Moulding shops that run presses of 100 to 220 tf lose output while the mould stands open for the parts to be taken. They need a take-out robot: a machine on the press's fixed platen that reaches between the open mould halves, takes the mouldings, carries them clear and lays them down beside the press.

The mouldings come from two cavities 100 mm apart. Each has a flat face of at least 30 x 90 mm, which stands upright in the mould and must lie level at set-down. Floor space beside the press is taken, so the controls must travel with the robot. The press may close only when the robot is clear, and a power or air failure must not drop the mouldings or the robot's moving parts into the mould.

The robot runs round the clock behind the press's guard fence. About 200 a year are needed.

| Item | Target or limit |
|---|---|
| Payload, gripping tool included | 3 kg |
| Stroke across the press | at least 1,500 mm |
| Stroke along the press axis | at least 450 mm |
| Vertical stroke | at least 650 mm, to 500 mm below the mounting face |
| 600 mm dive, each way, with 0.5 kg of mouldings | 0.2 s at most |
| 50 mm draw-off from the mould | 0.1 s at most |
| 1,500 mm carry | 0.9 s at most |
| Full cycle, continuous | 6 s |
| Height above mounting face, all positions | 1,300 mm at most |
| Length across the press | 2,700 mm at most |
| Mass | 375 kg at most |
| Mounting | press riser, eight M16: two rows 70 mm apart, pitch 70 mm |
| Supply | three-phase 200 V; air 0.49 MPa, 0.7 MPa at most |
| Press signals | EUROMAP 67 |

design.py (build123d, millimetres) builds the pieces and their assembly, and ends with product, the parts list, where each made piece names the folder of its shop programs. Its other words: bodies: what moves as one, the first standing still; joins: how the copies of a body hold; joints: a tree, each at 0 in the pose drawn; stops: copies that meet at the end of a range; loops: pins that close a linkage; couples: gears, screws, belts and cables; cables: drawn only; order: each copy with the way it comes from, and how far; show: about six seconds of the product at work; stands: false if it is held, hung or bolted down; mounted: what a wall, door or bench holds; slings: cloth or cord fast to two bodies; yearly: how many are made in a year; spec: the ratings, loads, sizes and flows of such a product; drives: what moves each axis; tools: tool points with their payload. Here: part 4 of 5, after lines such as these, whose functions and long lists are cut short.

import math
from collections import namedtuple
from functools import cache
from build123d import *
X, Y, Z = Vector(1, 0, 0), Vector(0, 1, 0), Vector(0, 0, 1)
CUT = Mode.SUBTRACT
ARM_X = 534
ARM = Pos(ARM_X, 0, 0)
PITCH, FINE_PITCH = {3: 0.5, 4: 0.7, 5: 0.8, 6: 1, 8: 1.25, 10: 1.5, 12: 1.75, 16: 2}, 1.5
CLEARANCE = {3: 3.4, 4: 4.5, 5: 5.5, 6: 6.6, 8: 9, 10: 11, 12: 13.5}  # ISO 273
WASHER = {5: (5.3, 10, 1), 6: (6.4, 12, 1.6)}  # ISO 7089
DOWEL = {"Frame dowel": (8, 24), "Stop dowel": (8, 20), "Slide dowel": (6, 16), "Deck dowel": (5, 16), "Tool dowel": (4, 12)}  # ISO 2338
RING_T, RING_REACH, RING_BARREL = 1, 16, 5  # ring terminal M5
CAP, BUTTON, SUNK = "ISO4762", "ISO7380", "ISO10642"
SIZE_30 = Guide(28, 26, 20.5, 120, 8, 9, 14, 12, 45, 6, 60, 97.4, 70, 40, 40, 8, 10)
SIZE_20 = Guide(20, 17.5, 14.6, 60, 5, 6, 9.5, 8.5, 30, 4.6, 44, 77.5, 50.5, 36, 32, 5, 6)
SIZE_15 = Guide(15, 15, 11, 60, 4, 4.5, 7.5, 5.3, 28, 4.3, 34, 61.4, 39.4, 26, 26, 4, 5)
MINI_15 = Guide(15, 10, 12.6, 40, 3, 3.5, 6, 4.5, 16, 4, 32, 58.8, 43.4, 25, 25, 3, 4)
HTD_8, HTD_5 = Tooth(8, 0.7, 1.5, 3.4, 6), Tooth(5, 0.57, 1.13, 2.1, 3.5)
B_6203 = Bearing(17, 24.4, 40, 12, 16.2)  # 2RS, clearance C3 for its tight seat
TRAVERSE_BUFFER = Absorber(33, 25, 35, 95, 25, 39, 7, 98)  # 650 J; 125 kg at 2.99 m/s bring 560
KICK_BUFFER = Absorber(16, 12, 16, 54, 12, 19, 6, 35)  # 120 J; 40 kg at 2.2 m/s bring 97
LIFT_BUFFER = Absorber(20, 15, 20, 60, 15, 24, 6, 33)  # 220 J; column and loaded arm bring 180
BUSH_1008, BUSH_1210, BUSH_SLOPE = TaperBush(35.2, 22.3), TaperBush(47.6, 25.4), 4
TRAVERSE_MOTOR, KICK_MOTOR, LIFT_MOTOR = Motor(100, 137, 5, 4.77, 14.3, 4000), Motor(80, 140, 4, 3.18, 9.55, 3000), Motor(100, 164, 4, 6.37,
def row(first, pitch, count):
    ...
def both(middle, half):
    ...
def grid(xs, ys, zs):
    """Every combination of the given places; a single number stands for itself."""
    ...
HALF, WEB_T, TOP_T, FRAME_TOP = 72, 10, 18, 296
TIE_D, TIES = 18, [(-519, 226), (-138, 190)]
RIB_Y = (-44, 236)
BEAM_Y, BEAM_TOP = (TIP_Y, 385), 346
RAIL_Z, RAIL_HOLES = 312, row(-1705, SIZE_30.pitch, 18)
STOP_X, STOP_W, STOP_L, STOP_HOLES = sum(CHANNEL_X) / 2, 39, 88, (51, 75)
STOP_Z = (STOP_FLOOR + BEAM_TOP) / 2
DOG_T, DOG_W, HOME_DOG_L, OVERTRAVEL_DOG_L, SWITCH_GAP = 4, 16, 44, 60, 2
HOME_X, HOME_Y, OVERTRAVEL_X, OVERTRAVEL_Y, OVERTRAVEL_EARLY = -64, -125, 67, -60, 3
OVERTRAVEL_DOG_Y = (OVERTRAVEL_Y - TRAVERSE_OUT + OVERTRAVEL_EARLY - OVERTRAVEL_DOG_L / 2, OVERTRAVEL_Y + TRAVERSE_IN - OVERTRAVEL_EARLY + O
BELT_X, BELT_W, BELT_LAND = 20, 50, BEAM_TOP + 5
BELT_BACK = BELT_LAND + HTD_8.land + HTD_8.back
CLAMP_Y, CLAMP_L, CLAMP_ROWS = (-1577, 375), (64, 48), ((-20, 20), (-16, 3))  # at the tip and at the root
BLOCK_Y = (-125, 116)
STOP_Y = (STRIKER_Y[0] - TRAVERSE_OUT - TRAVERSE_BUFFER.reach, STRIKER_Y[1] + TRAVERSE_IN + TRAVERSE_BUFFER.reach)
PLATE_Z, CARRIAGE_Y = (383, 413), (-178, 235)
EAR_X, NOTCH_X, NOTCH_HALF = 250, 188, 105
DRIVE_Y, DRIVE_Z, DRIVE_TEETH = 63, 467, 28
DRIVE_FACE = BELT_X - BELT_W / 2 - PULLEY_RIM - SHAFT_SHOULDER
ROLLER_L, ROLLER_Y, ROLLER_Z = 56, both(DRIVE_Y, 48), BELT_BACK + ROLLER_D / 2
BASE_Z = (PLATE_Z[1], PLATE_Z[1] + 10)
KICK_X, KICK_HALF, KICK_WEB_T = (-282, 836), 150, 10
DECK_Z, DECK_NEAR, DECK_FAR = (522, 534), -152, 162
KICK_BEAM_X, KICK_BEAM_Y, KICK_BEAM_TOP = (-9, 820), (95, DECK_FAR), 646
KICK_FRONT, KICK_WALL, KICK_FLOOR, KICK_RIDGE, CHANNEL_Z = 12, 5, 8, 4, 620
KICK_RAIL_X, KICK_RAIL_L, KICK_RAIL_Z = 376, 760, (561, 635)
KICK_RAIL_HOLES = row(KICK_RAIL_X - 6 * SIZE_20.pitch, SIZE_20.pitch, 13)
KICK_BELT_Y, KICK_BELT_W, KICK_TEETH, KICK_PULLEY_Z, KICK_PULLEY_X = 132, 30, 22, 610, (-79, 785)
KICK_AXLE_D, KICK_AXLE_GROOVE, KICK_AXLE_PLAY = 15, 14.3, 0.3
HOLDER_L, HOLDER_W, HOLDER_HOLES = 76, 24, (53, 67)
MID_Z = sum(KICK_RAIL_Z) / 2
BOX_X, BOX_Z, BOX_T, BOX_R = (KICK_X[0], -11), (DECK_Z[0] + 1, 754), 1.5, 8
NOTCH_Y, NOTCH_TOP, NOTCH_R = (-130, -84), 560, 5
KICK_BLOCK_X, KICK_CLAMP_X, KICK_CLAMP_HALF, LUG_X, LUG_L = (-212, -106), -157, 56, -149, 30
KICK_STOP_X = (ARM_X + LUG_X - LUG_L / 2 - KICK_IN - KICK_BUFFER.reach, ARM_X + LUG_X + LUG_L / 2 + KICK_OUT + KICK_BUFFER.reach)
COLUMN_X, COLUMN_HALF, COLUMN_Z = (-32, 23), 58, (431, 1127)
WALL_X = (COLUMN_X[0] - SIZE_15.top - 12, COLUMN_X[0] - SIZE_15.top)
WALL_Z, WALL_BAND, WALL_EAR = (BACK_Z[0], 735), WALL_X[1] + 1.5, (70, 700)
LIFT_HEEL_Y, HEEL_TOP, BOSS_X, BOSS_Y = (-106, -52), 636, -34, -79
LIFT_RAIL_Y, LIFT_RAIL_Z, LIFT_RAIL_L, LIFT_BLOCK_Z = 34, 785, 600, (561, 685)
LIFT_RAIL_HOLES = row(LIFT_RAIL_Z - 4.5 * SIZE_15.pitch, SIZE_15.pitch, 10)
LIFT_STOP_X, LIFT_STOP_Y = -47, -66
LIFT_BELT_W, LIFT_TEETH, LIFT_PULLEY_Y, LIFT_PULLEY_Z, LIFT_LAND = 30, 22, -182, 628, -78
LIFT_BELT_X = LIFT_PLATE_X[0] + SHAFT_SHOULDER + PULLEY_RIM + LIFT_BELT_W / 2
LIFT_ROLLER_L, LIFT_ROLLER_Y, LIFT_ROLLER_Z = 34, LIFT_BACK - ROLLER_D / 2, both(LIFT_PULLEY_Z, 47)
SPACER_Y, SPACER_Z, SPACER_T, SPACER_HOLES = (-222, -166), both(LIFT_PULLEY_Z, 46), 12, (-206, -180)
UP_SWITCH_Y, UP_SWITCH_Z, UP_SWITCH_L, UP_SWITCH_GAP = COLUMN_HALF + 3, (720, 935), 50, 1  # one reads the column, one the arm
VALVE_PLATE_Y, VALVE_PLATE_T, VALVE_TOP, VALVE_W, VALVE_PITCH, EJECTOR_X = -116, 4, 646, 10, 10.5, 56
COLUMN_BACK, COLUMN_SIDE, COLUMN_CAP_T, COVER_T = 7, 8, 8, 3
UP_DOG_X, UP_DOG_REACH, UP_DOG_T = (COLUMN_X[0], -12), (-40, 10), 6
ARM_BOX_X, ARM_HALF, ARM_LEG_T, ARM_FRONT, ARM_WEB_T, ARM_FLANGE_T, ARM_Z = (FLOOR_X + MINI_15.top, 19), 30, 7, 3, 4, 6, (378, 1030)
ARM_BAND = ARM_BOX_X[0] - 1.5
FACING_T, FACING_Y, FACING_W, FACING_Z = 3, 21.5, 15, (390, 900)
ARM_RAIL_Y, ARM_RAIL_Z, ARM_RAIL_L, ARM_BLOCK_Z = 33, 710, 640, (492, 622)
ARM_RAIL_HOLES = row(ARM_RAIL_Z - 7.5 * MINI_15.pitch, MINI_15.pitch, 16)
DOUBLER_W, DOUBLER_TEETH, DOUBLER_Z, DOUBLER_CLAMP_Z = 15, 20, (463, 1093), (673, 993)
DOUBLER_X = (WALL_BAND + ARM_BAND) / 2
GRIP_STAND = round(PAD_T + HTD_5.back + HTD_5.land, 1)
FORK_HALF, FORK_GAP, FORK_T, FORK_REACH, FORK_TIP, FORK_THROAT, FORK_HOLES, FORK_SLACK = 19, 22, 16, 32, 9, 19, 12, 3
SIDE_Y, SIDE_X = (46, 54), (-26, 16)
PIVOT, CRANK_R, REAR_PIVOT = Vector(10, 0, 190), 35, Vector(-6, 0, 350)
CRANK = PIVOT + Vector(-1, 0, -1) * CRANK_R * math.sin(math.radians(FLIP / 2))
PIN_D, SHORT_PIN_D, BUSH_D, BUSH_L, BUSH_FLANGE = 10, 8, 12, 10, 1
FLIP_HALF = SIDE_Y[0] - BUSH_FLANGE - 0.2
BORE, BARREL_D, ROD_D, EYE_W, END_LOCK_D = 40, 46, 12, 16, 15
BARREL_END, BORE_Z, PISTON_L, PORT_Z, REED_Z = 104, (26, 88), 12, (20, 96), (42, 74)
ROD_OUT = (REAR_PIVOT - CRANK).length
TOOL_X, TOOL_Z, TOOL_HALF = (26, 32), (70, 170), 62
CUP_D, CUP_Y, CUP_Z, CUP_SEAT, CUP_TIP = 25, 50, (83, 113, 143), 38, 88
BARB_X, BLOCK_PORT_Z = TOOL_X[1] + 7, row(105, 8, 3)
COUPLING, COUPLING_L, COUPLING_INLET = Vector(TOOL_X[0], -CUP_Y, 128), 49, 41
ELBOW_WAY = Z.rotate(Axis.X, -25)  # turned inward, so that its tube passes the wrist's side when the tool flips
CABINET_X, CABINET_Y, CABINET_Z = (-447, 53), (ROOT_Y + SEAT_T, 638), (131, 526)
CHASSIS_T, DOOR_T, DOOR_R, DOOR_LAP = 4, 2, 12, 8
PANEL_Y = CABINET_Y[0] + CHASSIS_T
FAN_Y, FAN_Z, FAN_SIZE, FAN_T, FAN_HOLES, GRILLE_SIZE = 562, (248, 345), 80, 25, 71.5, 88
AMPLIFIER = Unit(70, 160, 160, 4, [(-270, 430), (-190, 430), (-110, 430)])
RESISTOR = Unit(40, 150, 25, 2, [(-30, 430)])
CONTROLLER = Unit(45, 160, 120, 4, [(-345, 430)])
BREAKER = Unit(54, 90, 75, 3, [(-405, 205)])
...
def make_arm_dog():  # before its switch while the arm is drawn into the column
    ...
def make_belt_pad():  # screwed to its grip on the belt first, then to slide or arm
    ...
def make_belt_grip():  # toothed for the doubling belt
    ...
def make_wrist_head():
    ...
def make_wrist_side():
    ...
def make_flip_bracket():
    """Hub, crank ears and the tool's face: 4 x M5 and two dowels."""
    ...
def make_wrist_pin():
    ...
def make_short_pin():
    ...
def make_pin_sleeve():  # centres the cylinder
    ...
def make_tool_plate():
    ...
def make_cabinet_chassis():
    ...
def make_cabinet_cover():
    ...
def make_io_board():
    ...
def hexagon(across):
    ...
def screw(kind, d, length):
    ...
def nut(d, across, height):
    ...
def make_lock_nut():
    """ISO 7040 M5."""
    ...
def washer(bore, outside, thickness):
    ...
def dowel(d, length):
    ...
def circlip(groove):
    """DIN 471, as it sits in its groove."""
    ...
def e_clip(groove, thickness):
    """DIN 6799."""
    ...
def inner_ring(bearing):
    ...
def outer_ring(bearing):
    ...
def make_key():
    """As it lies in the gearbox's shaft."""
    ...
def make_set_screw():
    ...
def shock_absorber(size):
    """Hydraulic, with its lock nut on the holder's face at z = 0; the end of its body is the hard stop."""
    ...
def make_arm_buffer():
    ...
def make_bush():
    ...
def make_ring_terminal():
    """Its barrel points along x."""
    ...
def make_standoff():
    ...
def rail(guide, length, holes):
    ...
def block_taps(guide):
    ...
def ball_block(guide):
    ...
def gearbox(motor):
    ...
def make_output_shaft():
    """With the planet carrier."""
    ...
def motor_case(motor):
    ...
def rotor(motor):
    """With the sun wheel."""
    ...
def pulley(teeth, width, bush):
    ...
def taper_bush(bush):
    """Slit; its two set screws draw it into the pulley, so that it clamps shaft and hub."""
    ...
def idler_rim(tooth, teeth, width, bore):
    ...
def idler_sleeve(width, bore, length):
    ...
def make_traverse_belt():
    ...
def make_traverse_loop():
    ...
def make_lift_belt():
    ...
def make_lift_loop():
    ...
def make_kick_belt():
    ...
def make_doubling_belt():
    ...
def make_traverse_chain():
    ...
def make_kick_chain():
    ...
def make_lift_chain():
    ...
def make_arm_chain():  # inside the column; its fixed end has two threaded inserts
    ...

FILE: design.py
# ---- Bought pieces: air parts and switches


def make_cylinder():
    """About its rear eye, the rod toward z; both ports on x. A spring pin locks the piston at each end until air comes to drive it away."""
    with BuildPart() as part:
        turned((0, 12), (BARREL_D / 2, 12, 1.5), (BARREL_D / 2, BARREL_END, 1.5), (9, BARREL_END), (9, BARREL_END + 5), (0, BARREL_END + 5))
        prism(Y, both(0, EYE_W / 2), outline((-10, 12), (-10, -10, 10), (10, -10, 10), (10, 12)), [circle(0, 0, PIN_D)])
        rounds(grid(0, 0, PORT_Z), -Y, END_LOCK_D, BARREL_D / 2 + 14)
        rounds([(0, 0, BORE_Z[0])], Z, BORE, BORE_Z[1] - BORE_Z[0], CUT)
        rounds([(0, 0, BORE_Z[1])], Z, ROD_D + 0.1, 30, CUT)
        for z, into in zip(PORT_Z, BORE_Z):
            rounds([(BARREL_D / 2, 0, z)], -X, 10, 8, CUT)
            block(both(BARREL_D / 2 - 9, 2), both(0, 1.5), (z, into), CUT)
    return part.part


def make_cylinder_rod():
    with BuildPart() as part:
        rounds([(0, 0, BORE_Z[1] - 0.3)], -Z, BORE - 0.1, PISTON_L)
        rounds([(0, 0, BORE_Z[1] - 1)], Z, ROD_D, ROD_OUT - BORE_Z[1] - 16)
        prism(Z, (ROD_OUT - 24, ROD_OUT - 19), hexagon(17))
        prism(Y, both(0, EYE_W / 2), outline((-6, ROD_OUT - 18), (6, ROD_OUT - 18), (8.5, ROD_OUT + 8.5, 7), (-8.5, ROD_OUT + 8.5, 7)), [circle(0, ROD_OUT, SHORT_PIN_D)])
    return part.part


def make_speed_controller():
    with BuildPart() as part:
        turned((0, -6), (5, -6), (5, 0), (7, 0), (7, 15), (4, 15), (4, 18), (5, 18), (5, 23), (0, 23))
        rounds([(0, 0, 9)], Y, 10, 20)
        rounds([(0, 0, 9)], Y, 4, 20, CUT)
        rounds([(0, 0, -6)], Z, 3, 16, CUT)
    return part.part


def make_reed_switch():
    with BuildPart() as part:
        block(both(0, 5), (0, BARREL_D / 2 + 8), both(0, 11))
        rounds([(0, 0, -4)], Z, BARREL_D + 1.2, 8)
        rounds([(0, 0, -11)], Z, BARREL_D, 22, CUT)
        block(both(0, END_LOCK_D / 2 + 1), (-BARREL_D, 0), both(0, 11), CUT)  # the clip is open at the back
    return part.part


def proximity_switch(d, length):
    with BuildPart() as part:
        turned((0, 0), (d / 2, 0, 0.5), (d / 2, length - 5), (d / 2 - 1.5, length - 5), (d / 2 - 1.5, length), (0, length))
    return part.part


def make_grease_manifold():
    screws = MANIFOLD_SCREWS
    (left, y, z), right = screws.points[0], screws.points[1].X
    with BuildPart() as part:
        prism(Z, (z - screws.sunk, PLATE_Z[0]), rect((left - 10, right + 10), both(y, 10), 2))
        rounds(grid(row(left + 18, 18, 4), y, z + 4), -Y, 7, 20)  # a nipple for each block
        clearance(screws)
    return part.part


def make_valve_block():
    """Flip valve, vacuum valve and blow-off valve on one base."""
    (left, face, z), right, seat = VALVE_SCREWS.points[0], VALVE_SCREWS.points[1].X, VALVE_PLATE_Y + VALVE_PLATE_T
    with BuildPart() as part:
        prism(Y, (seat, face), rect((left - 6, right + 6), (z - 7, VALVE_TOP), 2))
        prism(Y, (face, face + 28), [rect(both(x, VALVE_W / 2), (z - 5, VALVE_TOP - 2), 1.5) for x in row((left + right) / 2 - VALVE_PITCH, VALVE_PITCH, 3)])
        clearance(VALVE_SCREWS)
    return part.part


def make_ejector():
    (x, face, low), high = EJECTOR_SCREWS.points[0], EJECTOR_SCREWS.points[1].Z
    with BuildPart() as part:
        prism(Y, (face, VALVE_PLATE_Y), rect(both(x, 8), (low - 8, high + 8), 2))
        rounds([(x, face + 8, (low + high) / 2)], -X, 12, 17)  # silencer
        rounds([(x, face + 8, high)], Z, 10, 16)
        clearance(EJECTOR_SCREWS)
    return part.part


def make_vacuum_block():
    (face, _, low), high = VACUUM_BLOCK_SCREWS.points[0], VACUUM_BLOCK_SCREWS.points[1].Z
    with BuildPart() as part:
        prism(X, (TOOL_X[1], face), rect(both(0, 10), (low - 8, high + 8), 2))
        rounds(grid(BARB_X, -18, BLOCK_PORT_Z), Y, 7, 36)
        rounds([(face, 0, (low + high) / 2)], X, 10, 7)
        clearance(VACUUM_BLOCK_SCREWS)
    return part.part


def make_air_coupling():
    """Goes through the tool plate along z; the wrist's vacuum tube is plugged into its side, so that the tool comes off with its own tubes."""
    with BuildPart() as part:
        turned((0, -COUPLING_L), (6, -COUPLING_L, 1), (6, -30), (5, -30), (5, -12), (6, -12), (6, 0), (4, 0), (4, 6), (3, 6), (3, 14), (0, 14))
        rounds([(0, 0, -COUPLING_INLET)], X, 9, 12)
        rounds([(0, 0, 14)], -Z, 4, COUPLING_INLET + 16, CUT)
        rounds([(0, 0, -COUPLING_INLET)], X, 3.5, 12, CUT)
    return part.part


def make_cup_stem():
    """Along z from the tool plate's face."""
    with BuildPart() as part:
        turned((1, -10), (4, -10, 0.5), (4, 0), (5, 0), (5, 24), (3, 24), (3, CUP_SEAT + 2), (3.5, CUP_SEAT + 2), (2.7, CUP_SEAT + 5), (1, CUP_SEAT + 5))
        prism(Z, (0, 5), hexagon(13))
        prism(Z, (19, 23), hexagon(12))
        rounds([(0, 0, CUP_SEAT - 2)], Z, 10, 2)
        rounds([(0, 0, 12)], X, 4, 13)
        rounds([(0, 0, 12)], Z, 2, CUP_SEAT, CUT)
        rounds([(0, 0, 12)], X, 2, 13, CUT)
    return part.part


def make_cup():
    """Flat, with cleats that bear on the moulding and take its weight sideways."""
    length = CUP_TIP - TOOL_X[1] - CUP_SEAT
    with BuildPart() as part:
        turned((2.8, 0), (6, 0), (6, 10), (8, 13), (CUP_D / 2, length - 0.6), (CUP_D / 2, length), (8, length - 2.5), (2.8, length - 2.5))
        with Locations((0, 0, length - 2)), PolarLocations(5.5, 6):
            Box(3.5, 2, 2)
    return part.part


# ---- Bought pieces: in the cabinet, each with its back on z = 0


def terminal_rows(unit):
    return row(14 - unit.height / 2, (unit.height - 28) / (unit.terminals - 1), unit.terminals)


def cabinet_unit(unit):
    holes = grid(0, both(0, (unit.height + UNIT_FOOT_L) / 2), 0)
    with BuildPart() as part:
        prism(Z, (0, UNIT_FOOT_T), rect(both(0, unit.width / 2), both(0, unit.height / 2 + UNIT_FOOT_L), 2))
        prism(Z, (UNIT_FOOT_T, unit.depth), rect(both(0, unit.width / 2), both(0, unit.height / 2), 2))
        prism(Z, (unit.depth, unit.depth + TERMINAL_H), [rect(both(0, unit.width / 2 - 8), both(y, 7)) for y in terminal_rows(unit)])
        if unit is AMPLIFIER:
            prism(Y, both(0, unit.height / 2), [rect(both(x, 2), (UNIT_FOOT_T, 45)) for x in row(-28, 8, 8)], mode=CUT)  # heat sink
        rounds(holes, Z, CLEARANCE[4], UNIT_FOOT_T, CUT)
    return part.part


def fan_holes(z):
    return grid(both(0, FAN_HOLES / 2), both(0, FAN_HOLES / 2), z)


def make_fan():
    with BuildPart() as part:
        prism(Z, (0, FAN_T), rect(both(0, FAN_SIZE / 2), both(0, FAN_SIZE / 2), 4), [circle(0, 0, FAN_SIZE - 4)])
        rounds([(0, 0, 0)], Z, 32, FAN_T - 2)
        with Locations((0, 0, 1.5)), PolarLocations(0, 2, 45, 180):
            Box(FAN_SIZE, 4, 3)
        with Locations((0, 0, 13)), PolarLocations(25, 7):
            Box(22, 20, 1.2, rotation=(40, 0, 0))
        rounds(fan_holes(0), Z, CLEARANCE[4], FAN_T, CUT)
    return part.part


def make_grille():
    with BuildPart() as part:
        prism(Z, (0, 9), rect(both(0, GRILLE_SIZE / 2), both(0, GRILLE_SIZE / 2), 4), [rect(both(0, 30), both(y, 2)) for y in row(-35, 7, 11)])
        rounds(fan_holes(0), Z, 4, 8, CUT)
    return part.part


def wall_fitting(d, bore, length):
    """A socket or gland: its thread goes through the wall toward -z."""
    with BuildPart() as part:
        turned((bore / 2, -12), (d / 2, -12), (d / 2, 0), (d / 2 + 3, 0), (d / 2 + 3, 4), (d / 2, 4), (d / 2, length, 2), (bore / 2, length))
    return part.part


def make_grommet():
    """Lines the opening where the cables leave the cabinet."""
    edge = lambda out: rect((EXIT_X[0] - out, EXIT_X[1] + out), (EXIT_Z[0] - out, EXIT_Z[1] + out), EXIT_R + out)
    with BuildPart() as part:
        prism(Y, (CABINET_Y[0], PANEL_Y), edge(0), [edge(-3)])
        prism(Y, (PANEL_Y, PANEL_Y + 2), edge(3), [edge(-3)])
        prism(Y, (CABINET_Y[0] - 2, CABINET_Y[0]), edge(0.8), [edge(-3)])
    return part.part


def make_edge_guard():
    """Lines the notch where the cables leave the white box."""
    edge = lambda out: rect((NOTCH_Y[0] - out, NOTCH_Y[1] + out), (BOX_Z[0], NOTCH_TOP + out), NOTCH_R + out)
    wall = (BOX_X[1] - BOX_T, BOX_X[1])
    with BuildPart() as part:
        prism(X, (wall[0] - 1.5, wall[1] + 1.5), edge(4))
        prism(X, (wall[0] - 1.5, wall[1] + 1.5), edge(-1.5), mode=CUT)
        prism(X, wall, rect((NOTCH_Y[0] - 5, NOTCH_Y[1] + 5), (BOX_Z[0] - 5, NOTCH_TOP + 5)), [edge(0)], CUT)
        block((wall[0] - 2, wall[1] + 2), (NOTCH_Y[0] - 5, NOTCH_Y[1] + 5), (BOX_Z[0], DECK_Z[1] + 1), CUT)
    return part.part


def make_regulator():
    """With filter bowl and gauge; y is up."""
    with BuildPart() as part:
        prism(Z, (0, UNIT_FOOT_T), rect(both(0, REGULATOR_HOLES + 6), both(0, 12), 3), [circle(x, 0, CLEARANCE[4]) for x in both(0, REGULATOR_HOLES)])
        prism(Y, both(0, 20), rect(both(0, 25), (UNIT_FOOT_T, 55), 5))
        rounds([(0, -20, AIR_PORT)], -Y, 42, 75)
        rounds([(0, 20, AIR_PORT)], Y, 34, 45)
        rounds([(0, 0, 55)], Z, 38, 18)
        rounds([(-42, 0, AIR_PORT)], X, 16, 84)
    return part.part


def make_dump_valve():
    """Vents the robot when its coil drops or its slide is pushed and padlocked; y is up."""
    with BuildPart() as part:
        prism(Z, (0, UNIT_FOOT_T), rect(both(0, DUMP_HALF), (DUMP_HOLES[1] - 6, 20), 3), [circle(x, DUMP_HOLES[1], CLEARANCE[4]) for x in both(0, DUMP_HOLES[0])])
        prism(Y, both(0, 20), rect(both(0, DUMP_HALF), (UNIT_FOOT_T, 55), 3))
        prism(Z, (55, 85), rect(both(0, 12), both(0, 16), 3))  # coil
        rounds([(0, -20, 35)], -Y, 14, 30)  # silencer
        prism(X, both(0, 2), rect((18, 44), both(AIR_PORT, 10), 2), [circle(34, AIR_PORT, 8)])  # slide
    return part.part


def make_main_switch():
    """Its front plate lies on the wall at z = 0; a padlock goes through the handle."""
    holes = [circle(p.X, p.Y, CLEARANCE[4]) for p in grid(both(0, ISOLATOR_HOLES), both(0, ISOLATOR_HOLES), 0)]
    with BuildPart() as part:
        prism(Z, (-ISOLATOR_DEEP, 0), rect(both(0, ISOLATOR_BODY / 2), both(0, ISOLATOR_BODY / 2), 3))
        prism(Z, (0, UNIT_FOOT_T), rect(both(0, ISOLATOR_PLATE / 2), both(0, ISOLATOR_PLATE / 2), 4), holes)
        rounds([(0, 0, UNIT_FOOT_T)], Z, 56, 10)
        prism(X, both(0, 5), rect(both(0, 26), (UNIT_FOOT_T, 36), 5), [circle(16, 26, 8)])
    return part.part


# ---- Places


def screws(kind, d, length):
    """Every copy of one screw, in its place."""
    return [ORIGIN[p.link] * place(at, -p.way) * screw(kind, d, length) for p in PATTERNS if (p.kind, p.d, p.length) == (kind, d, length) for at in p.points]


def dowels(piece):
    return [ORIGIN[p.link] * place(at + p.way * p.pressed, -p.way) * dowel(p.d, p.length) for p in PINNED if p.piece == piece for at in p.points]


def at_each(places, piece):
    return [at * piece for at in places]


def ends(middle, offset):
    """Two places on the z axis of another, that far from its origin and facing away from it."""
    return [middle * place((0, 0, s * offset), s * Z, X) for s in SIDES]


def beyond(screws, depth):
    return [p + screws.way * depth for p in screws.points]


LIFT_SHAFT = ARM * LIFT_DRIVE * Rot(0, 0, 90)
SHAFTS = [TRAVERSE_DRIVE, KICK_DRIVE, LIFT_SHAFT]
TRAVERSE_ROLLERS = [place((BELT_X, y, ROLLER_Z), X, Z) for y in ROLLER_Y]
LIFT_ROLLERS = [ARM * place((LIFT_BELT_X, LIFT_ROLLER_Y, z), X, Z) for z in LIFT_ROLLER_Z]
KICK_IDLER = place((KICK_PULLEY_X[1], KICK_BELT_Y, KICK_PULLEY_Z), Y, Z)
KICK_AXLE = place((KICK_PULLEY_X[1], sum(KICK_BEAM_Y) / 2, KICK_PULLEY_Z), Y, X)
DOUBLERS = [ARM * place((DOUBLER_X, 0, z), Y, X) for z in DOUBLER_Z]
SHORT_PINS = [*DOUBLERS, ARM * place(CRANK, Y, X)]
WRIST_PINS = [ARM * place(p, Y, X) for p in (PIVOT, REAR_PIVOT)]
ROD_WAY = (CRANK - REAR_PIVOT).normalized()
CYLINDER = ARM * place(REAR_PIVOT, ROD_WAY, ROD_WAY.cross(Y))
BEARING_SEATS = [(at, length / 2) for places, length in ((TRAVERSE_ROLLERS, ROLLER_L), (LIFT_ROLLERS, LIFT_ROLLER_L)) for at in places]
STOP_BLOCKS = [place((x, KICK_BEAM_Y[0], MID_Z), -Y, -s * X) for s, x in zip(SIDES, KICK_STOP_X)]

UP_SWITCHES = [ARM * place((UP_DOG_X[0] - UP_SWITCH_GAP, UP_SWITCH_Y, UP_SWITCH_Z[0]), -X), ARM * place((ARM_BOX_X[1] + FACING_T + UP_SWITCH_GAP, 0, UP_SWITCH_Z[1]), X)]
CARRIAGE_SWITCHES = [(HOME_X, HOME_Y), (OVERTRAVEL_X, OVERTRAVEL_Y)]
CUPS = [ARM * place(p, X, -Y * math.copysign(1, p.Y)) for p in grid(TOOL_X[1], both(0, CUP_Y), CUP_Z)]
RINGS = [place(beyond(COVER_EARTH, DOOR_T)[0], -Y, X), place(beyond(DECK_EARTH, RING_T)[0], Z, -Y), ARM * place(beyond(WALL_EARTH, RING_T)[0], -X, -Y)]
INLETS = [place((CABINET_X[0], SOCKET_Y, z), -X, Y) for z in (*SOCKET_Z, GLAND_Z)]


def under(screws):
    """The places of the washers under the screws' heads."""
    return [ORIGIN[screws.link] * place(p, screws.way) for p in screws.points]


def on_wall(unit):
    return [place((x, PANEL_Y, z), Y, X) for x, z in unit.places]


if __name__ == "__main__":
    assembly = Compound(children=[
        make_foot_plate(),  # Foot plate-1
        make_front_web(),  # Front web-1
        make_rear_web(),  # Rear web-1
        make_top_plate(),  # Top plate-1
        make_belly_plate(),  # Belly plate-1
        make_root_plate(),  # Root plate-1
        *at_each([Pos(0, y, 0) for y in RIB_Y], make_pedestal_rib()),  # Pedestal rib
        *at_each([place((0, y, z), X) for y, z in TIES], make_tie()),  # Tie
        make_cabinet_seat(),  # Cabinet seat-1
        make_traverse_beam(),  # Traverse beam-1
        *at_each([place((s * HALF, sum(BEAM_Y) / 2, RAIL_Z), s * X, Y) for s in SIDES], rail(SIZE_30, BEAM_Y[1] - BEAM_Y[0], RAIL_HOLES)),  # Traverse rail
        *at_each([place((s * HALF, y, RAIL_Z), s * X, Y) for s in SIDES for y in BLOCK_Y], ball_block(SIZE_30)),  # Traverse block
        *at_each([place((0, y, 0), -s * Y, s * X) for s, y in zip(SIDES, BEAM_Y)], make_end_cover()),  # End cover
        *at_each([place((STOP_X, y, STOP_Z), Z, s * X) for s, y in zip(SIDES, STOP_Y)], make_traverse_stop()),  # Traverse stop
        *at_each([place((STOP_X, y, STOP_Z), s * Y) for s, y in zip(SIDES, STOP_Y)], shock_absorber(TRAVERSE_BUFFER)),  # Traverse buffer
        make_traverse_tray(),  # Traverse tray-1
        make_chain_tray(),  # Chain tray-1
        Pos(BELT_X, CLAMP_Y[0], BEAM_TOP) * make_belt_anchor(),  # Belt anchor-1
        Pos(BELT_X, CLAMP_Y[1], BEAM_TOP) * make_root_anchor(),  # Root anchor-1
        Pos(BELT_X, CLAMP_Y[0], BELT_BACK) * make_belt_clamp(),  # Belt clamp-1
        Pos(BELT_X, CLAMP_Y[1], BELT_BACK) * make_root_clamp(),  # Root clamp-1
        *at_each(TENSIONERS.values(), make_tension_block()),  # Tension block
        make_home_dog(),  # Home dog-1
        *at_each([Pos(0, y - OVERTRAVEL_DOG_Y[0], 0) for y in OVERTRAVEL_DOG_Y], make_overtravel_dog()),  # Overtravel dog
        make_traverse_belt(),  # Traverse belt-1
        make_traverse_chain(),  # Traverse chain-1
        make_cabinet_chassis(),  # Cabinet chassis-1
        make_cabinet_cover(),  # Cabinet cover-1
        *at_each(on_wall(AMPLIFIER), cabinet_unit(AMPLIFIER)),  # Servo amplifier
        *at_each(on_wall(RESISTOR), cabinet_unit(RESISTOR)),  # Braking resistor
        *at_each(on_wall(CONTROLLER), cabinet_unit(CONTROLLER)),  # Motion controller
        *at_each(on_wall(BREAKER), cabinet_unit(BREAKER)),  # Breaker
        *at_each(on_wall(FILTER), cabinet_unit(FILTER)),  # Line filter
        *at_each(on_wall(CONTACTOR), cabinet_unit(CONTACTOR)),  # Contactor
        *at_each(on_wall(SUPPLY), cabinet_unit(SUPPLY)),  # Power supply
        *at_each(on_wall(EARTH_BAR), cabinet_unit(EARTH_BAR)),  # Earth bar
        *at_each(on_wall(FUSES), cabinet_unit(FUSES)),  # Fuse block
        place((CABINET_X[0], SOCKET_Y, ISOLATOR_Z), -X, Y) * make_main_switch(),  # Main switch-1
        *at_each([place((CABINET_X[1] - CHASSIS_T, FAN_Y, z), -X, Y) for z in FAN_Z], make_fan()),  # Fan
        *at_each([place((CABINET_X[1], FAN_Y, z), X, Y) for z in FAN_Z], make_grille()),  # Grille
        *at_each(INLETS[:2], wall_fitting(SOCKET_D, 18, 16)),  # Socket
        *at_each([at * Pos(0, 0, -CHASSIS_T - 5) for at in INLETS[:2]], nut(SOCKET_D, 34, 5)),  # Socket nut
        INLETS[2] * wall_fitting(GLAND_D, 15, 22),  # Gland-1
        INLETS[2] * Pos(0, 0, -CHASSIS_T - 5) * nut(GLAND_D, 30, 5),  # Gland nut-1
        make_grommet(),  # Grommet-1
        place((REGULATOR_X, CABINET_Y[0], REGULATOR_Z), -Y, X) * make_regulator(),  # Filter regulator-1
        place((DUMP_X, CABINET_Y[0], REGULATOR_Z), -Y, X) * make_dump_valve(),  # Dump valve-1
        *at_each(BOARDS, make_io_board()),  # IO board
        *at_each([place(p - up * STANDOFF_H, up) for up, posts in zip((Y, Z), BOARD_POSTS) for p in posts], make_standoff()),  # Standoff
        make_front_leg(),  # Front leg-1
        make_rear_leg(),  # Rear leg-1
        make_carriage_plate(),  # Carriage plate-1
        make_traverse_striker(),  # Traverse striker-1
        make_carriage_skirt(),  # Carriage skirt-1
        make_grease_manifold(),  # Grease manifold-1
        Pos(*CARRIAGE_SWITCHES[0], BEAM_TOP + DOG_T + SWITCH_GAP) * proximity_switch(12, 70),  # Home switch-1
        Pos(*CARRIAGE_SWITCHES[1], BEAM_TOP + DOG_T + SWITCH_GAP) * proximity_switch(12, 70),  # Overtravel switch-1
        *at_each([place((*at, PLATE_Z[0]), -Z) for at in CARRIAGE_SWITCHES], nut(12, 18, 6)),  # Home switch nut
        *at_each(TRAVERSE_ROLLERS, make_traverse_roller()),  # Traverse roller
        *at_each(TRAVERSE_ROLLERS, make_traverse_axle()),  # Traverse axle
        *at_each([e for at, half in BEARING_SEATS for e in ends(at, half - B_6203.width)], inner_ring(B_6203)),  # Inner ring 6203
        *at_each([e for at, half in BEARING_SEATS for e in ends(at, half - B_6203.width)], outer_ring(B_6203)),  # Outer ring 6203
        *at_each([e for at, half in BEARING_SEATS for e in ends(at, half + 0.1)], circlip(B_6203.groove)),  # Circlip 17
        place((DRIVE_FACE, DRIVE_Y, DRIVE_Z), X, Z) * make_traverse_bracket(),  # Traverse bracket-1
        TRAVERSE_DRIVE * gearbox(TRAVERSE_MOTOR),  # Traverse gearbox-1
        TRAVERSE_DRIVE * make_output_shaft(),  # Traverse shaft-1
        TRAVERSE_DRIVE * motor_case(TRAVERSE_MOTOR),  # Traverse motor-1
        TRAVERSE_DRIVE * rotor(TRAVERSE_MOTOR),  # Traverse rotor-1
        TRAVERSE_DRIVE * pulley(DRIVE_TEETH, BELT_W, BUSH_1210),  # Traverse pulley-1
        TRAVERSE_DRIVE * taper_bush(BUSH_1210),  # Taper bush 1210-1
        make_traverse_loop(),  # Traverse belt loop-1
        *at_each(SHAFTS, make_key()),  # Key
        make_kick_base(),  # Kick base-1
        *at_each([Pos(0, y, 0) for y in both(0, KICK_HALF - KICK_WEB_T / 2)], make_kick_web()),  # Kick web
        *at_each([Pos(EAR_X, y, BASE_Z[1]) * Rot(0, -TAPER, 0) for y in both(0, (KICK_HALF + NOTCH_HALF) / 2)], make_kick_flange()),  # Kick flange
        make_kick_tip(),  # Kick tip-1
        make_kick_rib(),  # Kick rib-1
        make_kick_deck(),  # Kick deck-1
        make_deck_hatch(),  # Deck hatch-1
        make_drive_cover(),  # Drive cover-1
        make_kick_beam(),  # Kick beam-1
        *at_each([place((KICK_RAIL_X, KICK_BEAM_Y[0], z), -Y, X) for z in KICK_RAIL_Z], rail(SIZE_20, KICK_RAIL_L, KICK_RAIL_HOLES)),  # Kick rail
        *at_each([place((ARM_X + x, KICK_BEAM_Y[0], z), -Y, X) for z in KICK_RAIL_Z for x in KICK_BLOCK_X], ball_block(SIZE_20)),  # Kick block
        KICK_DRIVE * make_kick_bracket(),  # Kick bracket-1
        *at_each(under(KICK_BRACKET_SCREWS), washer(*WASHER[6])),  # Washer M6
        KICK_DRIVE * gearbox(KICK_MOTOR),  # Kick gearbox-1
        KICK_DRIVE * make_output_shaft(),  # Kick shaft-1
        KICK_DRIVE * motor_case(KICK_MOTOR),  # Kick motor-1
        KICK_DRIVE * rotor(KICK_MOTOR),  # Kick rotor-1
        *at_each(SHAFTS[1:], pulley(KICK_TEETH, KICK_BELT_W, BUSH_1008)),  # Drive pulley
        *at_each(SHAFTS[1:], taper_bush(BUSH_1008)),  # Taper bush 1008
        KICK_IDLER * idler_rim(HTD_8, KICK_TEETH, KICK_BELT_W, KICK_AXLE_D),  # Kick idler-1
        KICK_IDLER * idler_sleeve(KICK_BELT_W, KICK_AXLE_D, KICK_BEAM_Y[1] - KICK_BEAM_Y[0] - KICK_FRONT - KICK_WALL - 2 * KICK_AXLE_PLAY),  # Kick idler hub-1
        KICK_AXLE * make_kick_axle(),  # Kick axle-1
        *at_each(ends(KICK_AXLE, (KICK_BEAM_Y[1] - KICK_BEAM_Y[0]) / 2 + KICK_AXLE_PLAY), circlip(KICK_AXLE_GROOVE)),  # Circlip 15
        make_kick_belt(),  # Kick belt-1
        *at_each(STOP_BLOCKS, make_stop_block()),  # Stop block
        *at_each([at * place((0, 0, HOLDER_W / 2), -X, Y) for at in STOP_BLOCKS], shock_absorber(KICK_BUFFER)),  # Kick buffer
        make_kick_tray(),  # Kick tray-1
        make_kick_chain(),  # Kick chain-1
        make_box_shell(),  # Box shell-1
        make_box_lid(),  # Box lid-1
        make_edge_guard(),  # Edge guard-1
        make_kick_end_cover(),  # Kick end cover-1
        make_kick_end_lid(),  # Kick end lid-1
        ARM * make_slide_back(),  # Slide back-1
        ARM * make_slide_wall(),  # Slide wall-1
        *at_each([ARM * Pos(0, 0, z) for z in KICK_RAIL_Z], make_slide_gusset()),  # Slide gusset
        ARM * make_kick_striker(),  # Kick striker-1
        ARM * make_lift_plate(),  # Lift plate-1
        *at_each([ARM * place((LIFT_STOP_X, LIFT_STOP_Y, z), -s * Z, Y) for s, z in zip(SIDES, (WALL_Z[0], HEEL_TOP))], shock_absorber(LIFT_BUFFER)),  # Buffer
        ARM * make_belt_arm(),  # Belt arm-1
        ARM * make_kick_clamp(),  # Kick clamp-1
        ARM * make_lift_cheek(),  # Lift cheek-1
        *at_each([ARM * Pos(0, 0, z) for z in SPACER_Z], make_lift_spacer()),  # Lift spacer
        ARM * make_hood_bar(),  # Hood bar-1
        ARM * make_hood(),  # Hood-1
        ARM * LIFT_DRIVE * gearbox(LIFT_MOTOR),  # Lift gearbox-1
        LIFT_SHAFT * make_output_shaft(),  # Lift shaft-1
        ARM * LIFT_DRIVE * motor_case(LIFT_MOTOR),  # Lift motor-1
        LIFT_SHAFT * rotor(LIFT_MOTOR),  # Lift rotor-1
        *at_each(LIFT_ROLLERS, make_lift_roller()),  # Lift roller
        *at_each(LIFT_ROLLERS, make_lift_axle()),  # Lift axle
        ARM * make_lift_loop(),  # Lift belt loop-1
        ARM * make_valve_plate(),  # Valve plate-1
        ARM * make_valve_block(),  # Valve block-1
        ARM * make_ejector(),  # Ejector-1
        ARM * make_lift_chain(),  # Lift chain-1
        ARM * make_column(),  # Column-1
        ARM * make_column_cover(),  # Column cover-1
        ARM * make_column_cap(),  # Column cap-1
        ARM * make_column_foot(),  # Column foot-1
        ARM * make_arm_buffer(),  # Arm buffer-1
        ARM * make_lift_striker(),  # Lift striker-1
        *at_each([ARM * place((COLUMN_X[0], y, LIFT_RAIL_Z), -X, Z) for y in both(0, LIFT_RAIL_Y)], rail(SIZE_15, LIFT_RAIL_L, LIFT_RAIL_HOLES)),  # Lift rail
        *at_each([ARM * place(p, -X, Z) for p in grid(COLUMN_X[0], both(0, LIFT_RAIL_Y), LIFT_BLOCK_Z)], ball_block(SIZE_15)),  # Lift block
        ARM * make_top_anchor(),  # Top anchor-1
        *at_each(under(TOP_ANCHOR_SCREWS), washer(*WASHER[5])),  # Washer M5
        ARM * make_top_clamp(),  # Top clamp-1
        ARM * make_low_anchor(),  # Low anchor-1
        ARM * make_low_clamp(),  # Low clamp-1
        ARM * make_lift_belt(),  # Lift belt-1
        ARM * make_chain_hanger(),  # Chain hanger-1
        ARM * make_arm_up_dog(),  # Arm-up dog-1
        *at_each(UP_SWITCHES, proximity_switch(8, UP_SWITCH_L)),  # Arm-up switch
        *at_each([ARM * place((WALL_X[0], UP_SWITCH_Y, UP_SWITCH_Z[0]), -X, Y), ARM * place((COLUMN_X[1] + COVER_T, 0, UP_SWITCH_Z[1]), X, Y)], nut(8, 13, 4)),  # Arm-up switch nut
        *at_each([ARM * place((DOUBLER_X, 0, z), -s * Z, X) for s, z in zip(SIDES, DOUBLER_Z)], make_idler_fork()),  # Idler fork
        ARM * Pos(FORK_LOCK + Z * FORK_LOCK_L) * make_set_screw(),  # Set screw M5x12-1
        *at_each(DOUBLERS, idler_rim(HTD_5, DOUBLER_TEETH, DOUBLER_W, SHORT_PIN_D)),  # Doubling idler
        *at_each(DOUBLERS, idler_sleeve(DOUBLER_W, SHORT_PIN_D, FORK_GAP)),  # Doubling idler hub
        ARM * make_doubling_belt(),  # Doubling belt-1
        *at_each([ARM * place((x, 0, z), s * X, Z) for s, x, z in zip(SIDES, (WALL_BAND, ARM_BAND), DOUBLER_CLAMP_Z)], make_belt_pad()),  # Belt pad
        *at_each([ARM * place((x + s * GRIP_STAND, 0, z), s * X, Z) for s, x, z in zip(SIDES, (WALL_BAND, ARM_BAND), DOUBLER_CLAMP_Z)], make_belt_grip()),  # Belt grip
        *at_each(SHORT_PINS, make_short_pin()),  # Short pin
        *at_each([e for at in SHORT_PINS for e in ends(at, FORK_HALF + 0.1)], e_clip(6, 0.7)),  # E-clip 6
        ARM * make_arm(),  # Arm-1
        *at_each([ARM * Pos(0, y, 0) for y in both(0, FACING_Y)], make_arm_facing()),  # Arm facing
        ARM * make_arm_catch(),  # Arm catch-1
        ARM * make_arm_dog(),  # Arm dog-1
        ARM * make_arm_chain(),  # Arm chain-1
        *at_each([ARM * place(p, -X, Z) for p in grid(ARM_BOX_X[0], both(0, ARM_RAIL_Y), ARM_RAIL_Z)], rail(MINI_15, ARM_RAIL_L, ARM_RAIL_HOLES)),  # Arm rail
        *at_each([ARM * place(p, -X, Z) for p in grid(ARM_BOX_X[0], both(0, ARM_RAIL_Y), ARM_BLOCK_Z)], ball_block(MINI_15)),  # Arm block
        ARM * make_wrist_head(),  # Wrist head-1
        *at_each([ARM * Pos(0, y, 0) for y in both(0, sum(SIDE_Y) / 2)], make_wrist_side()),  # Wrist side
        *at_each(WRIST_PINS, make_wrist_pin()),  # Wrist pin
        *at_each([e for at in WRIST_PINS for e in ends(at, SIDE_Y[1] + 0.1)], e_clip(8, 1)),  # E-clip 8
        *at_each(ends(WRIST_PINS[1], EYE_W / 2 + 0.15), make_pin_sleeve()),  # Pin sleeve
        *at_each(ends(WRIST_PINS[0], FLIP_HALF), make_bush()),  # Bush
        CYLINDER * make_cylinder(),  # Flip cylinder-1
        CYLINDER * make_cylinder_rod(),  # Flip rod-1
        *at_each([CYLINDER * place((BARREL_D / 2, 0, z), X, -Z) for z in PORT_Z], make_speed_controller()),  # Speed controller
        *at_each([CYLINDER * Pos(0, 0, z) for z in REED_Z], make_reed_switch()),  # Reed switch
        ARM * make_flip_bracket(),  # Flip bracket-1
        ARM * make_tool_plate(),  # Tool plate-1
        ARM * make_vacuum_block(),  # Vacuum block-1
        ARM * place(COUPLING, X, ELBOW_WAY) * make_air_coupling(),  # Air coupling-1
        *at_each(CUPS, make_cup_stem()),  # Cup stem
        *at_each([at * Pos(0, 0, TOOL_X[0] - TOOL_X[1] - 4) for at in CUPS], nut(8, 13, 4)),  # Stem nut
        *at_each([at * Pos(0, 0, CUP_SEAT) for at in CUPS], make_cup()),  # Suction cup
        *at_each([place(p, s.way) for s in (CHAIN_FIXED_SCREWS, KICK_CHAIN_SCREWS, COVER_EARTH) for p in beyond(s, s.grip)], make_lock_nut()),  # Lock nut
        *at_each(RINGS, make_ring_terminal()),  # Ring terminal
        *dowels("Frame dowel"),  # Frame dowel
        *dowels("Stop dowel"),  # Stop dowel
        *dowels("Slide dowel"),  # Slide dowel
        *dowels("Deck dowel"),  # Deck dowel
        *dowels("Tool dowel"),  # Tool dowel
        *screws(CAP, 3, 6),  # Cap screw M3x6
        *screws(CAP, 3, 10),  # Cap screw M3x10
        *screws(CAP, 3, 20),  # Cap screw M3x20
        *screws(CAP, 4, 10),  # Cap screw M4x10
        *screws(CAP, 4, 12),  # Cap screw M4x12
        *screws(CAP, 4, 16),  # Cap screw M4x16
        *screws(CAP, 4, 20),  # Cap screw M4x20
        *screws(CAP, 4, 35),  # Cap screw M4x35
        *screws(CAP, 4, 45),  # Cap screw M4x45
        *screws(CAP, 5, 10),  # Cap screw M5x10
        *screws(CAP, 5, 12),  # Cap screw M5x12
        *screws(CAP, 5, 16),  # Cap screw M5x16
        *screws(CAP, 5, 20),  # Cap screw M5x20
        *screws(CAP, 5, 25),  # Cap screw M5x25
        *screws(CAP, 5, 35),  # Cap screw M5x35
        *screws(CAP, 6, 16),  # Cap screw M6x16
        *screws(CAP, 6, 20),  # Cap screw M6x20
        *screws(CAP, 6, 25),  # Cap screw M6x25
        *screws(CAP, 6, 40),  # Cap screw M6x40
        *screws(CAP, 6, 45),  # Cap screw M6x45
        *screws(CAP, 8, 20),  # Cap screw M8x20
        *screws(CAP, 8, 25),  # Cap screw M8x25
        *screws(CAP, 8, 30),  # Cap screw M8x30
        *screws(CAP, 8, 35),  # Cap screw M8x35
        *screws(CAP, 10, 30),  # Cap screw M10x30
        *screws(CAP, 12, 35),  # Cap screw M12x35
        *screws(CAP, 12, 50),  # Cap screw M12x50
        *screws(BUTTON, 4, 6),  # Button screw M4x6
        *screws(BUTTON, 4, 8),  # Button screw M4x8
        *screws(BUTTON, 4, 10),  # Button screw M4x10
        *screws(BUTTON, 5, 8),  # Button screw M5x8
        *screws(BUTTON, 5, 10),  # Button screw M5x10
        *screws(BUTTON, 5, 12),  # Button screw M5x12
        *screws(BUTTON, 5, 14),  # Button screw M5x14
        *screws(BUTTON, 8, 10),  # Button screw M8x10
        *screws(SUNK, 3, 6),  # Sunk screw M3x6
        *screws(SUNK, 3, 10),  # Sunk screw M3x10
        *screws(SUNK, 3, 12),  # Sunk screw M3x12
        *screws(SUNK, 4, 12),  # Sunk screw M4x12
        *screws(SUNK, 4, 16),  # Sunk screw M4x16
        *screws(SUNK, 4, 20),  # Sunk screw M4x20
        *screws(SUNK, 5, 20),  # Sunk screw M5x20
        *screws(SUNK, 6, 25),  # Sunk screw M6x25
    ])


# ---- The product


def one(*pieces):
    return [f"{piece}-1" for piece in pieces]


def each(piece, *numbers):
    return [f"{piece}-{n}" for n in numbers]

def screws_on(link):
    """With the dowels."""
    return [name for p in PATTERNS + PINNED if p.link == link for name in p.names]


def made(material, finish, *pieces):
    return {piece: {"folder": piece.lower().replace(" ", "_").replace("-", "_"), "material": material, "finish": finish} for piece in pieces}


def thread(male, d, start, end, pitch=None):
    return {"male": male, "d": d, "pitch": pitch or PITCH[d], "from": list(Vector(start)), "to": list(Vector(end))}


def bought(name, material, finish, grams, *threads):
    return {"bought": name, "material": material, "finish": finish, "grams": grams, **({"threads": list(threads)} if threads else {})}


def guide_set(axis, name, guide, rail_grams, block_grams):
    taps = [thread(False, guide.thread, p, p - Z * guide.deep) for p in block_taps(guide)]
    return {f"{axis} rail": bought(name, "bearing steel", "ground steel", rail_grams), f"{axis} block": bought(name, "bearing steel", "ground steel", block_grams, *taps)}


def gearmotor(axis, rating, motor, gearbox_grams, case_grams, rotor_grams):
    name = f"AC servomotor 200 V {rating} and absolute encoder, on a planetary gearbox {motor.ratio}:1 with bearings for 4 kN of belt pull"
    return {
        f"{axis} gearbox": bought(name, "steel", "black paint", gearbox_grams, *[thread(False, 6, p, p - Z * 12) for p in GEARBOX_TAPS]),
        f"{axis} shaft": bought(name, "steel", "ground steel", 570),
        f"{axis} motor": bought(name, "steel", "black paint", case_grams),
        f"{axis} rotor": bought(name, "steel", "steel", rotor_grams),
    }


def absorber(size, joules, grams):
    name = f"hydraulic shock absorber M{size.thread} x {FINE_PITCH}, stroke {size.stroke}, {joules} J in an emergency stop, with lock nut"
    return bought(name, "steel", "blackened steel", grams, thread(True, size.thread, Z * 0, Z * -screwed_in(size), FINE_PITCH))


STEEL, SHEET, ALLOY, EXTRUSION, PIN_STEEL = "mild steel S235", "steel DC01", "aluminium 6061-T6", "aluminium 6063-T6", "stainless steel 420"
GREY, WHITE, RED, BRIGHT = "#756b61 paint", "#f1f0e6 paint", "#c4121c paint", "#e2e3de anodised aluminium"
BLACK, BLUE, CLEAR, EARTH = "black rubber", "#2d62b5 plastic", "#e6e6df plastic", "#8fb326 plastic"
TRAVERSE_BELT, LIFT_BELT = "open timing belt HTD 8M, 50 wide, high-flex steel cord, 289 teeth in all", "open timing belt HTD 8M, 30 wide, high-flex steel cord, 117 teeth in all"
TRAVERSE_PULLEY, DRIVE_PULLEY = [f"timing pulley HTD 8M {teeth} teeth for a {width} belt, with taper-lock bush {bush} and its set screws, bore 20 with keyway" for teeth, width, bush in ((DRIVE_TEETH, BELT_W, 1210), (LIFT_TEETH, LIFT_BELT_W, 1008))]
KICK_IDLER_UNIT, DOUBLER_UNIT = "idler pulley HTD 8M 22 teeth with ball bearings, bore 15", "idler pulley HTD 5M 20 teeth with ball bearings, bore 8"
CYLINDER_UNIT = "air cylinder 40 x 50 with an end lock of 860 N at each end, cushioned, magnetic piston, rear eye and rod eye, 615 N at 0.49 MPa"
PIECES = {
    **made(STEEL, GREY, "Foot plate", "Front web", "Rear web", "Top plate", "Belly plate", "Root plate", "Pedestal rib", "Tie", "Cabinet seat", "Kick base", "Kick web", "Kick flange", "Kick tip", "Kick rib", "Cabinet chassis"),
    **made(SHEET, GREY, "Traverse tray", "Chain tray", "Carriage skirt", "Drive cover"),
    **made(SHEET, WHITE, "Cabinet cover", "Box shell", "Box lid", "Kick end cover", "Kick end lid", "Kick tray", "Deck hatch"),
    **made(STEEL, WHITE, "Valve plate"),
    **made(SHEET, RED, "Hood"),
    **made(STEEL, "black paint", "Chain hanger"),
    **made(STEEL, "zinc steel", "Home dog", "Overtravel dog", "Arm-up dog", "Arm dog", "Belt grip", "Traverse stop", "Traverse striker", "Kick striker"),
    **made(STEEL, RED, "Lift striker"),
    **made(EXTRUSION, BRIGHT, "Traverse beam", "Kick beam", "Arm"),
    **made(EXTRUSION, RED, "Column"),
    **made(ALLOY, GREY, "Carriage plate", "Front leg", "Rear leg"),
    **made(ALLOY, RED, "Column cover", "Column cap", "Column foot", "Top anchor", "Slide back", "Slide wall", "Slide gusset", "Lift plate", "Lift cheek"),
    **made(ALLOY, BRIGHT, "Belt anchor", "Belt clamp", "Root clamp", "Tension block", "Traverse roller", "Kick deck", "Stop block", "Belt arm", "Kick clamp", "Hood bar", "Lift roller", "Top clamp", "Low anchor", "Low clamp"),
    **made(ALLOY, BRIGHT, "Traverse bracket", "Kick bracket", "Root anchor", "Lift spacer", "Idler fork", "Belt pad", "Arm catch", "Wrist head", "Wrist side", "Flip bracket", "Pin sleeve", "Tool plate"),
    **made(PIN_STEEL, "ground steel", "Traverse axle", "Kick axle", "Lift axle", "Wrist pin", "Short pin"),
    **made("acetal (POM)", "#f1f0e6 plastic", "End cover"),
    **made("FR4", "green", "IO board"),
    **guide_set("Traverse", "profile rail 30, 2140 long, drilled to order at 120, with two blocks", SIZE_30, 10400, 900),
    **guide_set("Kick", "profile rail 20, 760 long, with two blocks", SIZE_20, 1740, 340),
    **guide_set("Lift", "profile rail 15, 600 long, with two blocks", SIZE_15, 865, 190),
    **guide_set("Arm", "miniature profile rail 15, 640 long, with two blocks", MINI_15, 660, 92),
    **gearmotor("Traverse", "1.5 kW", TRAVERSE_MOTOR, 1700, 4000, 1200),
    **gearmotor("Kick", "1 kW", KICK_MOTOR, 1450, 2600, 800),
    **gearmotor("Lift", "2 kW with 24 V spring brake", LIFT_MOTOR, 1700, 5000, 1600),
    "Traverse pulley": bought(TRAVERSE_PULLEY, "steel", "blackened steel", 800),
    "Drive pulley": bought(DRIVE_PULLEY, "steel", "blackened steel", 380),
    "Taper bush 1210": bought(TRAVERSE_PULLEY, "cast iron", "blackened steel", 240),
    "Taper bush 1008": bought(DRIVE_PULLEY, "cast iron", "blackened steel", 90),
    "Kick idler": bought(KICK_IDLER_UNIT, "aluminium", "aluminium", 170),
    "Kick idler hub": bought(KICK_IDLER_UNIT, "steel", "steel", 95),
    "Doubling idler": bought(DOUBLER_UNIT, "aluminium", "aluminium", 28),
    "Doubling idler hub": bought(DOUBLER_UNIT, "steel", "steel", 28),
    "Traverse belt": bought(TRAVERSE_BELT, "TPU", "#d9d4c0 rubber", 620),
    "Traverse belt loop": bought(TRAVERSE_BELT, "TPU", "#d9d4c0 rubber", 105),
    "Lift belt": bought(LIFT_BELT, "TPU", "#cdbb9c rubber", 125),
    "Lift belt loop": bought(LIFT_BELT, "TPU", "#cdbb9c rubber", 38),
    "Kick belt": bought("timing belt HTD 8M, 30 wide, 1904 long, joined at its clamp", "TPU", "#d9d4c0 rubber", 350),
    "Doubling belt": bought("timing belt HTD 5M, 15 wide, 1360 long, joined at its clamp", "TPU", "#d9d4c0 rubber", 85),
    "Traverse chain": bought("cable chain 30 x 90, bend radius 75, end links with strain-relief combs", "PA6-GF30", "#1c1c1d plastic", 1200),
    "Kick chain": bought("cable chain 30 x 50, bend radius 80, end links with strain-relief combs", "PA6-GF30", "#1c1c1d plastic", 490),
    "Lift chain": bought("cable chain 30 x 44, bend radius 70, end links with strain-relief combs", "PA6-GF30", "#1c1c1d plastic", 480),
    "Arm chain": bought("cable chain 15 x 24, bend radius 40, end links with strain-relief combs", "PA6-GF30", "#1c1c1d plastic", 70, *[thread(False, 3, p, p - Y * CHAIN_BAR) for p in beyond(ARM_CHAIN_SCREWS, COLUMN_SIDE)]),
    "Arm facing": bought("pultruded CFRP flat 15 x 3, 510 long", "CFRP", "#2a2a2c plastic", 36),
    "Key": bought("feather key 6 x 6 x 28", "steel", "steel", 7.5),
    "Traverse buffer": absorber(TRAVERSE_BUFFER, 650, 520),
    "Kick buffer": absorber(KICK_BUFFER, 120, 75),
    "Buffer": absorber(LIFT_BUFFER, 220, 130),
    "Arm buffer": bought("urethane buffer 18 x 24 x 40 with M5 insert", "TPU", "black rubber", 22, *[thread(False, 5, p, p + Z * 13) for p in beyond(ARM_BUFFER_SCREW, COLUMN_CAP_T)]),
    "Bush": bought("flanged plain bush 10 x 12 x 10, flange 18, plastic", "acetal (POM)", "#3a3a3a plastic", 0.7),
    "Standoff": bought("board spacer M3 x 8 with stud", "brass", "brass", 1.8, thread(True, 3, Z * 0, Z * -6), thread(False, 3, Z * STANDOFF_H, Z * (STANDOFF_H - 6))),
    **{f"Circlip {d}": bought(f"shaft circlip DIN 471 {d} x 1", "spring steel", "blackened steel", grams) for d, grams in ((15, 0.7), (17, 0.8))},
    **{f"E-clip {d}": {"bought": f"DIN6799 {d}"} for d in (6, 8)},
    **{f"{side} ring 6203": {"bought": "BEARING 6203"} for side in ("Inner", "Outer")},
    **{piece: {"bought": f"ISO2338 {d}x{length}"} for piece, (d, length) in DOWEL.items()},
    "Set screw M5x12": {"bought": "ISO4026 M5x12"},
    "Lock nut": {"bought": "ISO7040 M5"},
    "Stem nut": {"bought": "ISO4035 M8"},
    "Home switch nut": {"bought": "ISO4035 M12x1"},
    "Arm-up switch nut": {"bought": "ISO4035 M8x1"},
    **{f"Washer M{d}": {"bought": f"ISO7089 M{d}"} for d in WASHER},
    **{p.piece: {"bought": f"{p.kind} M{p.d}x{p.length}", "finish": "zinc steel"} for p in PATTERNS},
    "Flip cylinder": bought(CYLINDER_UNIT, "aluminium", BRIGHT, 270, *[thread(False, 10, (BARREL_D / 2, 0, z), (BARREL_D / 2 - 8, 0, z), 1) for z in PORT_Z]),
    "Flip rod": bought(CYLINDER_UNIT, "stainless steel", "stainless steel", 190),
    "Speed controller": bought("one-way speed controller M10 x 1, for 4 mm tube", "brass", "nickel", 22, thread(True, 10, Z * 0, Z * -6, 1)),
    "Reed switch": bought("cylinder reed switch 24 V with spring clip", "PA6", "black plastic", 5),
    "Home switch": bought("inductive proximity switch M12 x 1, 24 V PNP", "brass", "nickel", 35, thread(True, 12, Z * 1, Z * 65, 1)),
    "Overtravel switch": bought("inductive safety switch M12 x 1, 24 V, two outputs that open at the dog", "brass", "nickel", 35, thread(True, 12, Z * 1, Z * 65, 1)),
    "Arm-up switch": bought("inductive proximity switch M8 x 1, 24 V PNP", "stainless steel", "stainless steel", 13, thread(True, 8, Z * 0, Z * 45, 1)),
    "Grease manifold": bought("grease manifold with four nipples", "aluminium", BRIGHT, 120),
    "Valve block": bought("valve block 24 V 2 W: 5/2 double solenoid for the flip, 3/2 for the vacuum, 2/2 with a throttle for the blow-off, sockets for three switches", "aluminium", "#3c3c44 plastic", 190),
    "Ejector": bought("vacuum ejector -85 kPa with check valve, silencer and 24 V vacuum switch", "aluminium", "#e8e8e8 plastic", 36),
    "Vacuum block": bought("vacuum manifold, one 6 mm inlet, six 4 mm outlets", "aluminium", BRIGHT, 38),
    "Air coupling": bought("quick coupling for 6 mm tube, with elbow and M8 bulkhead thread", "aluminium", BRIGHT, 14, thread(True, 8, Z * 0, Z * 6)),
    "Cup stem": bought("suction cup stem M8 with side barb", "aluminium", BRIGHT, 10, thread(True, 8, Z * 0, Z * -10)),
    "Suction cup": bought("flat suction cup 25 mm with cleats", "silicone", "#ecebe0 rubber", 2.5),
    "Servo amplifier": bought("servo amplifier, three-phase 200 V, 2 kW, 35 A peak, with safe torque off, dynamic brake and brake output", "plastic and electronics", "dark grey plastic", 2100),
    "Braking resistor": bought("braking resistor 20 ohm 300 W with thermal switch", "aluminium", "aluminium", 480),
    "Motion controller": bought("motion controller 24 V 15 W with a two-channel safety relay unit and press interface", "plastic and electronics", "grey plastic", 800),
    "Breaker": bought("circuit breaker, three poles, 250 V 30 A", "plastic and copper", "light grey plastic", 450),
    "Main switch": bought("main switch, three poles, 32 A, front mounting, lockable", "plastic and copper", "#c4121c plastic", 230),
    "Fuse block": bought("fuse block, eleven poles: 3 x 16 A, 6 x 10 A, 2 x 4 A", "plastic and copper", "light grey plastic", 420),
    "Line filter": bought("line filter, three-phase 250 V 30 A", "steel and copper", "zinc steel", 900),
    "Contactor": bought("contactor, three poles, 32 A, coil 24 V, with mirror contact", "plastic and copper", "grey plastic", 550),
    "Power supply": bought("power supply 200 V to 24 V 10 A, with input fuse and current limit", "aluminium and electronics", "aluminium", 750),
    "Earth bar": bought("earth terminal block, six clamps, 32 A", "plastic and copper", "#8fb326 plastic", 90),
    "Ring terminal": bought("ring terminal M5, serrated, for earth wires", "copper", "tin", 1.8),
    "Fan": bought("fan 80 x 25, 24 V 2 W", "PBT-GF30", "black plastic", 85),
    "Grille": bought("fan grille 80 with filter mat and M4 nuts", "PA6", "#2c2c2e plastic", 55, *[thread(False, 4, p, p + Z * 8) for p in fan_holes(0)]),
    "Socket": bought("circular panel socket M28 x 1.5, 24 V signals", "aluminium", "nickel", 35, thread(True, SOCKET_D, Z * 0, Z * -12, 1.5)),
    "Socket nut": bought("lock nut M28 x 1.5", "brass", "nickel", 16, thread(False, SOCKET_D, Z * 0, Z * 5, 1.5)),
    "Gland": bought("cable gland M25 x 1.5 for the mains cable", "PA6", "black plastic", 14, thread(True, GLAND_D, Z * 0, Z * -12, 1.5)),
    "Gland nut": bought("lock nut M25 x 1.5", "brass", "nickel", 12, thread(False, GLAND_D, Z * 0, Z * 5, 1.5)),
    "Grommet": bought("oblong cable grommet for a 92 x 32 opening", "rubber EPDM", BLACK, 7),
    "Edge guard": bought("clip-on edge guard for sheet of 1.5", "rubber EPDM", BLACK, 2),
    "Filter regulator": bought("filter regulator 3/8 inch with gauge, 0.7 MPa", "aluminium", "light grey paint", 520),
    "Dump valve": bought("dump valve 3/8 inch with soft start and lockable slide, 24 V 2 W", "aluminium", "light grey paint", 290),
}

FRAME_PLATES = [*one("Top plate", "Belly plate", "Root plate", "Foot plate", "Cabinet seat"), *each("Pedestal rib", 1, 2), *each("Tie", 1, 2)]
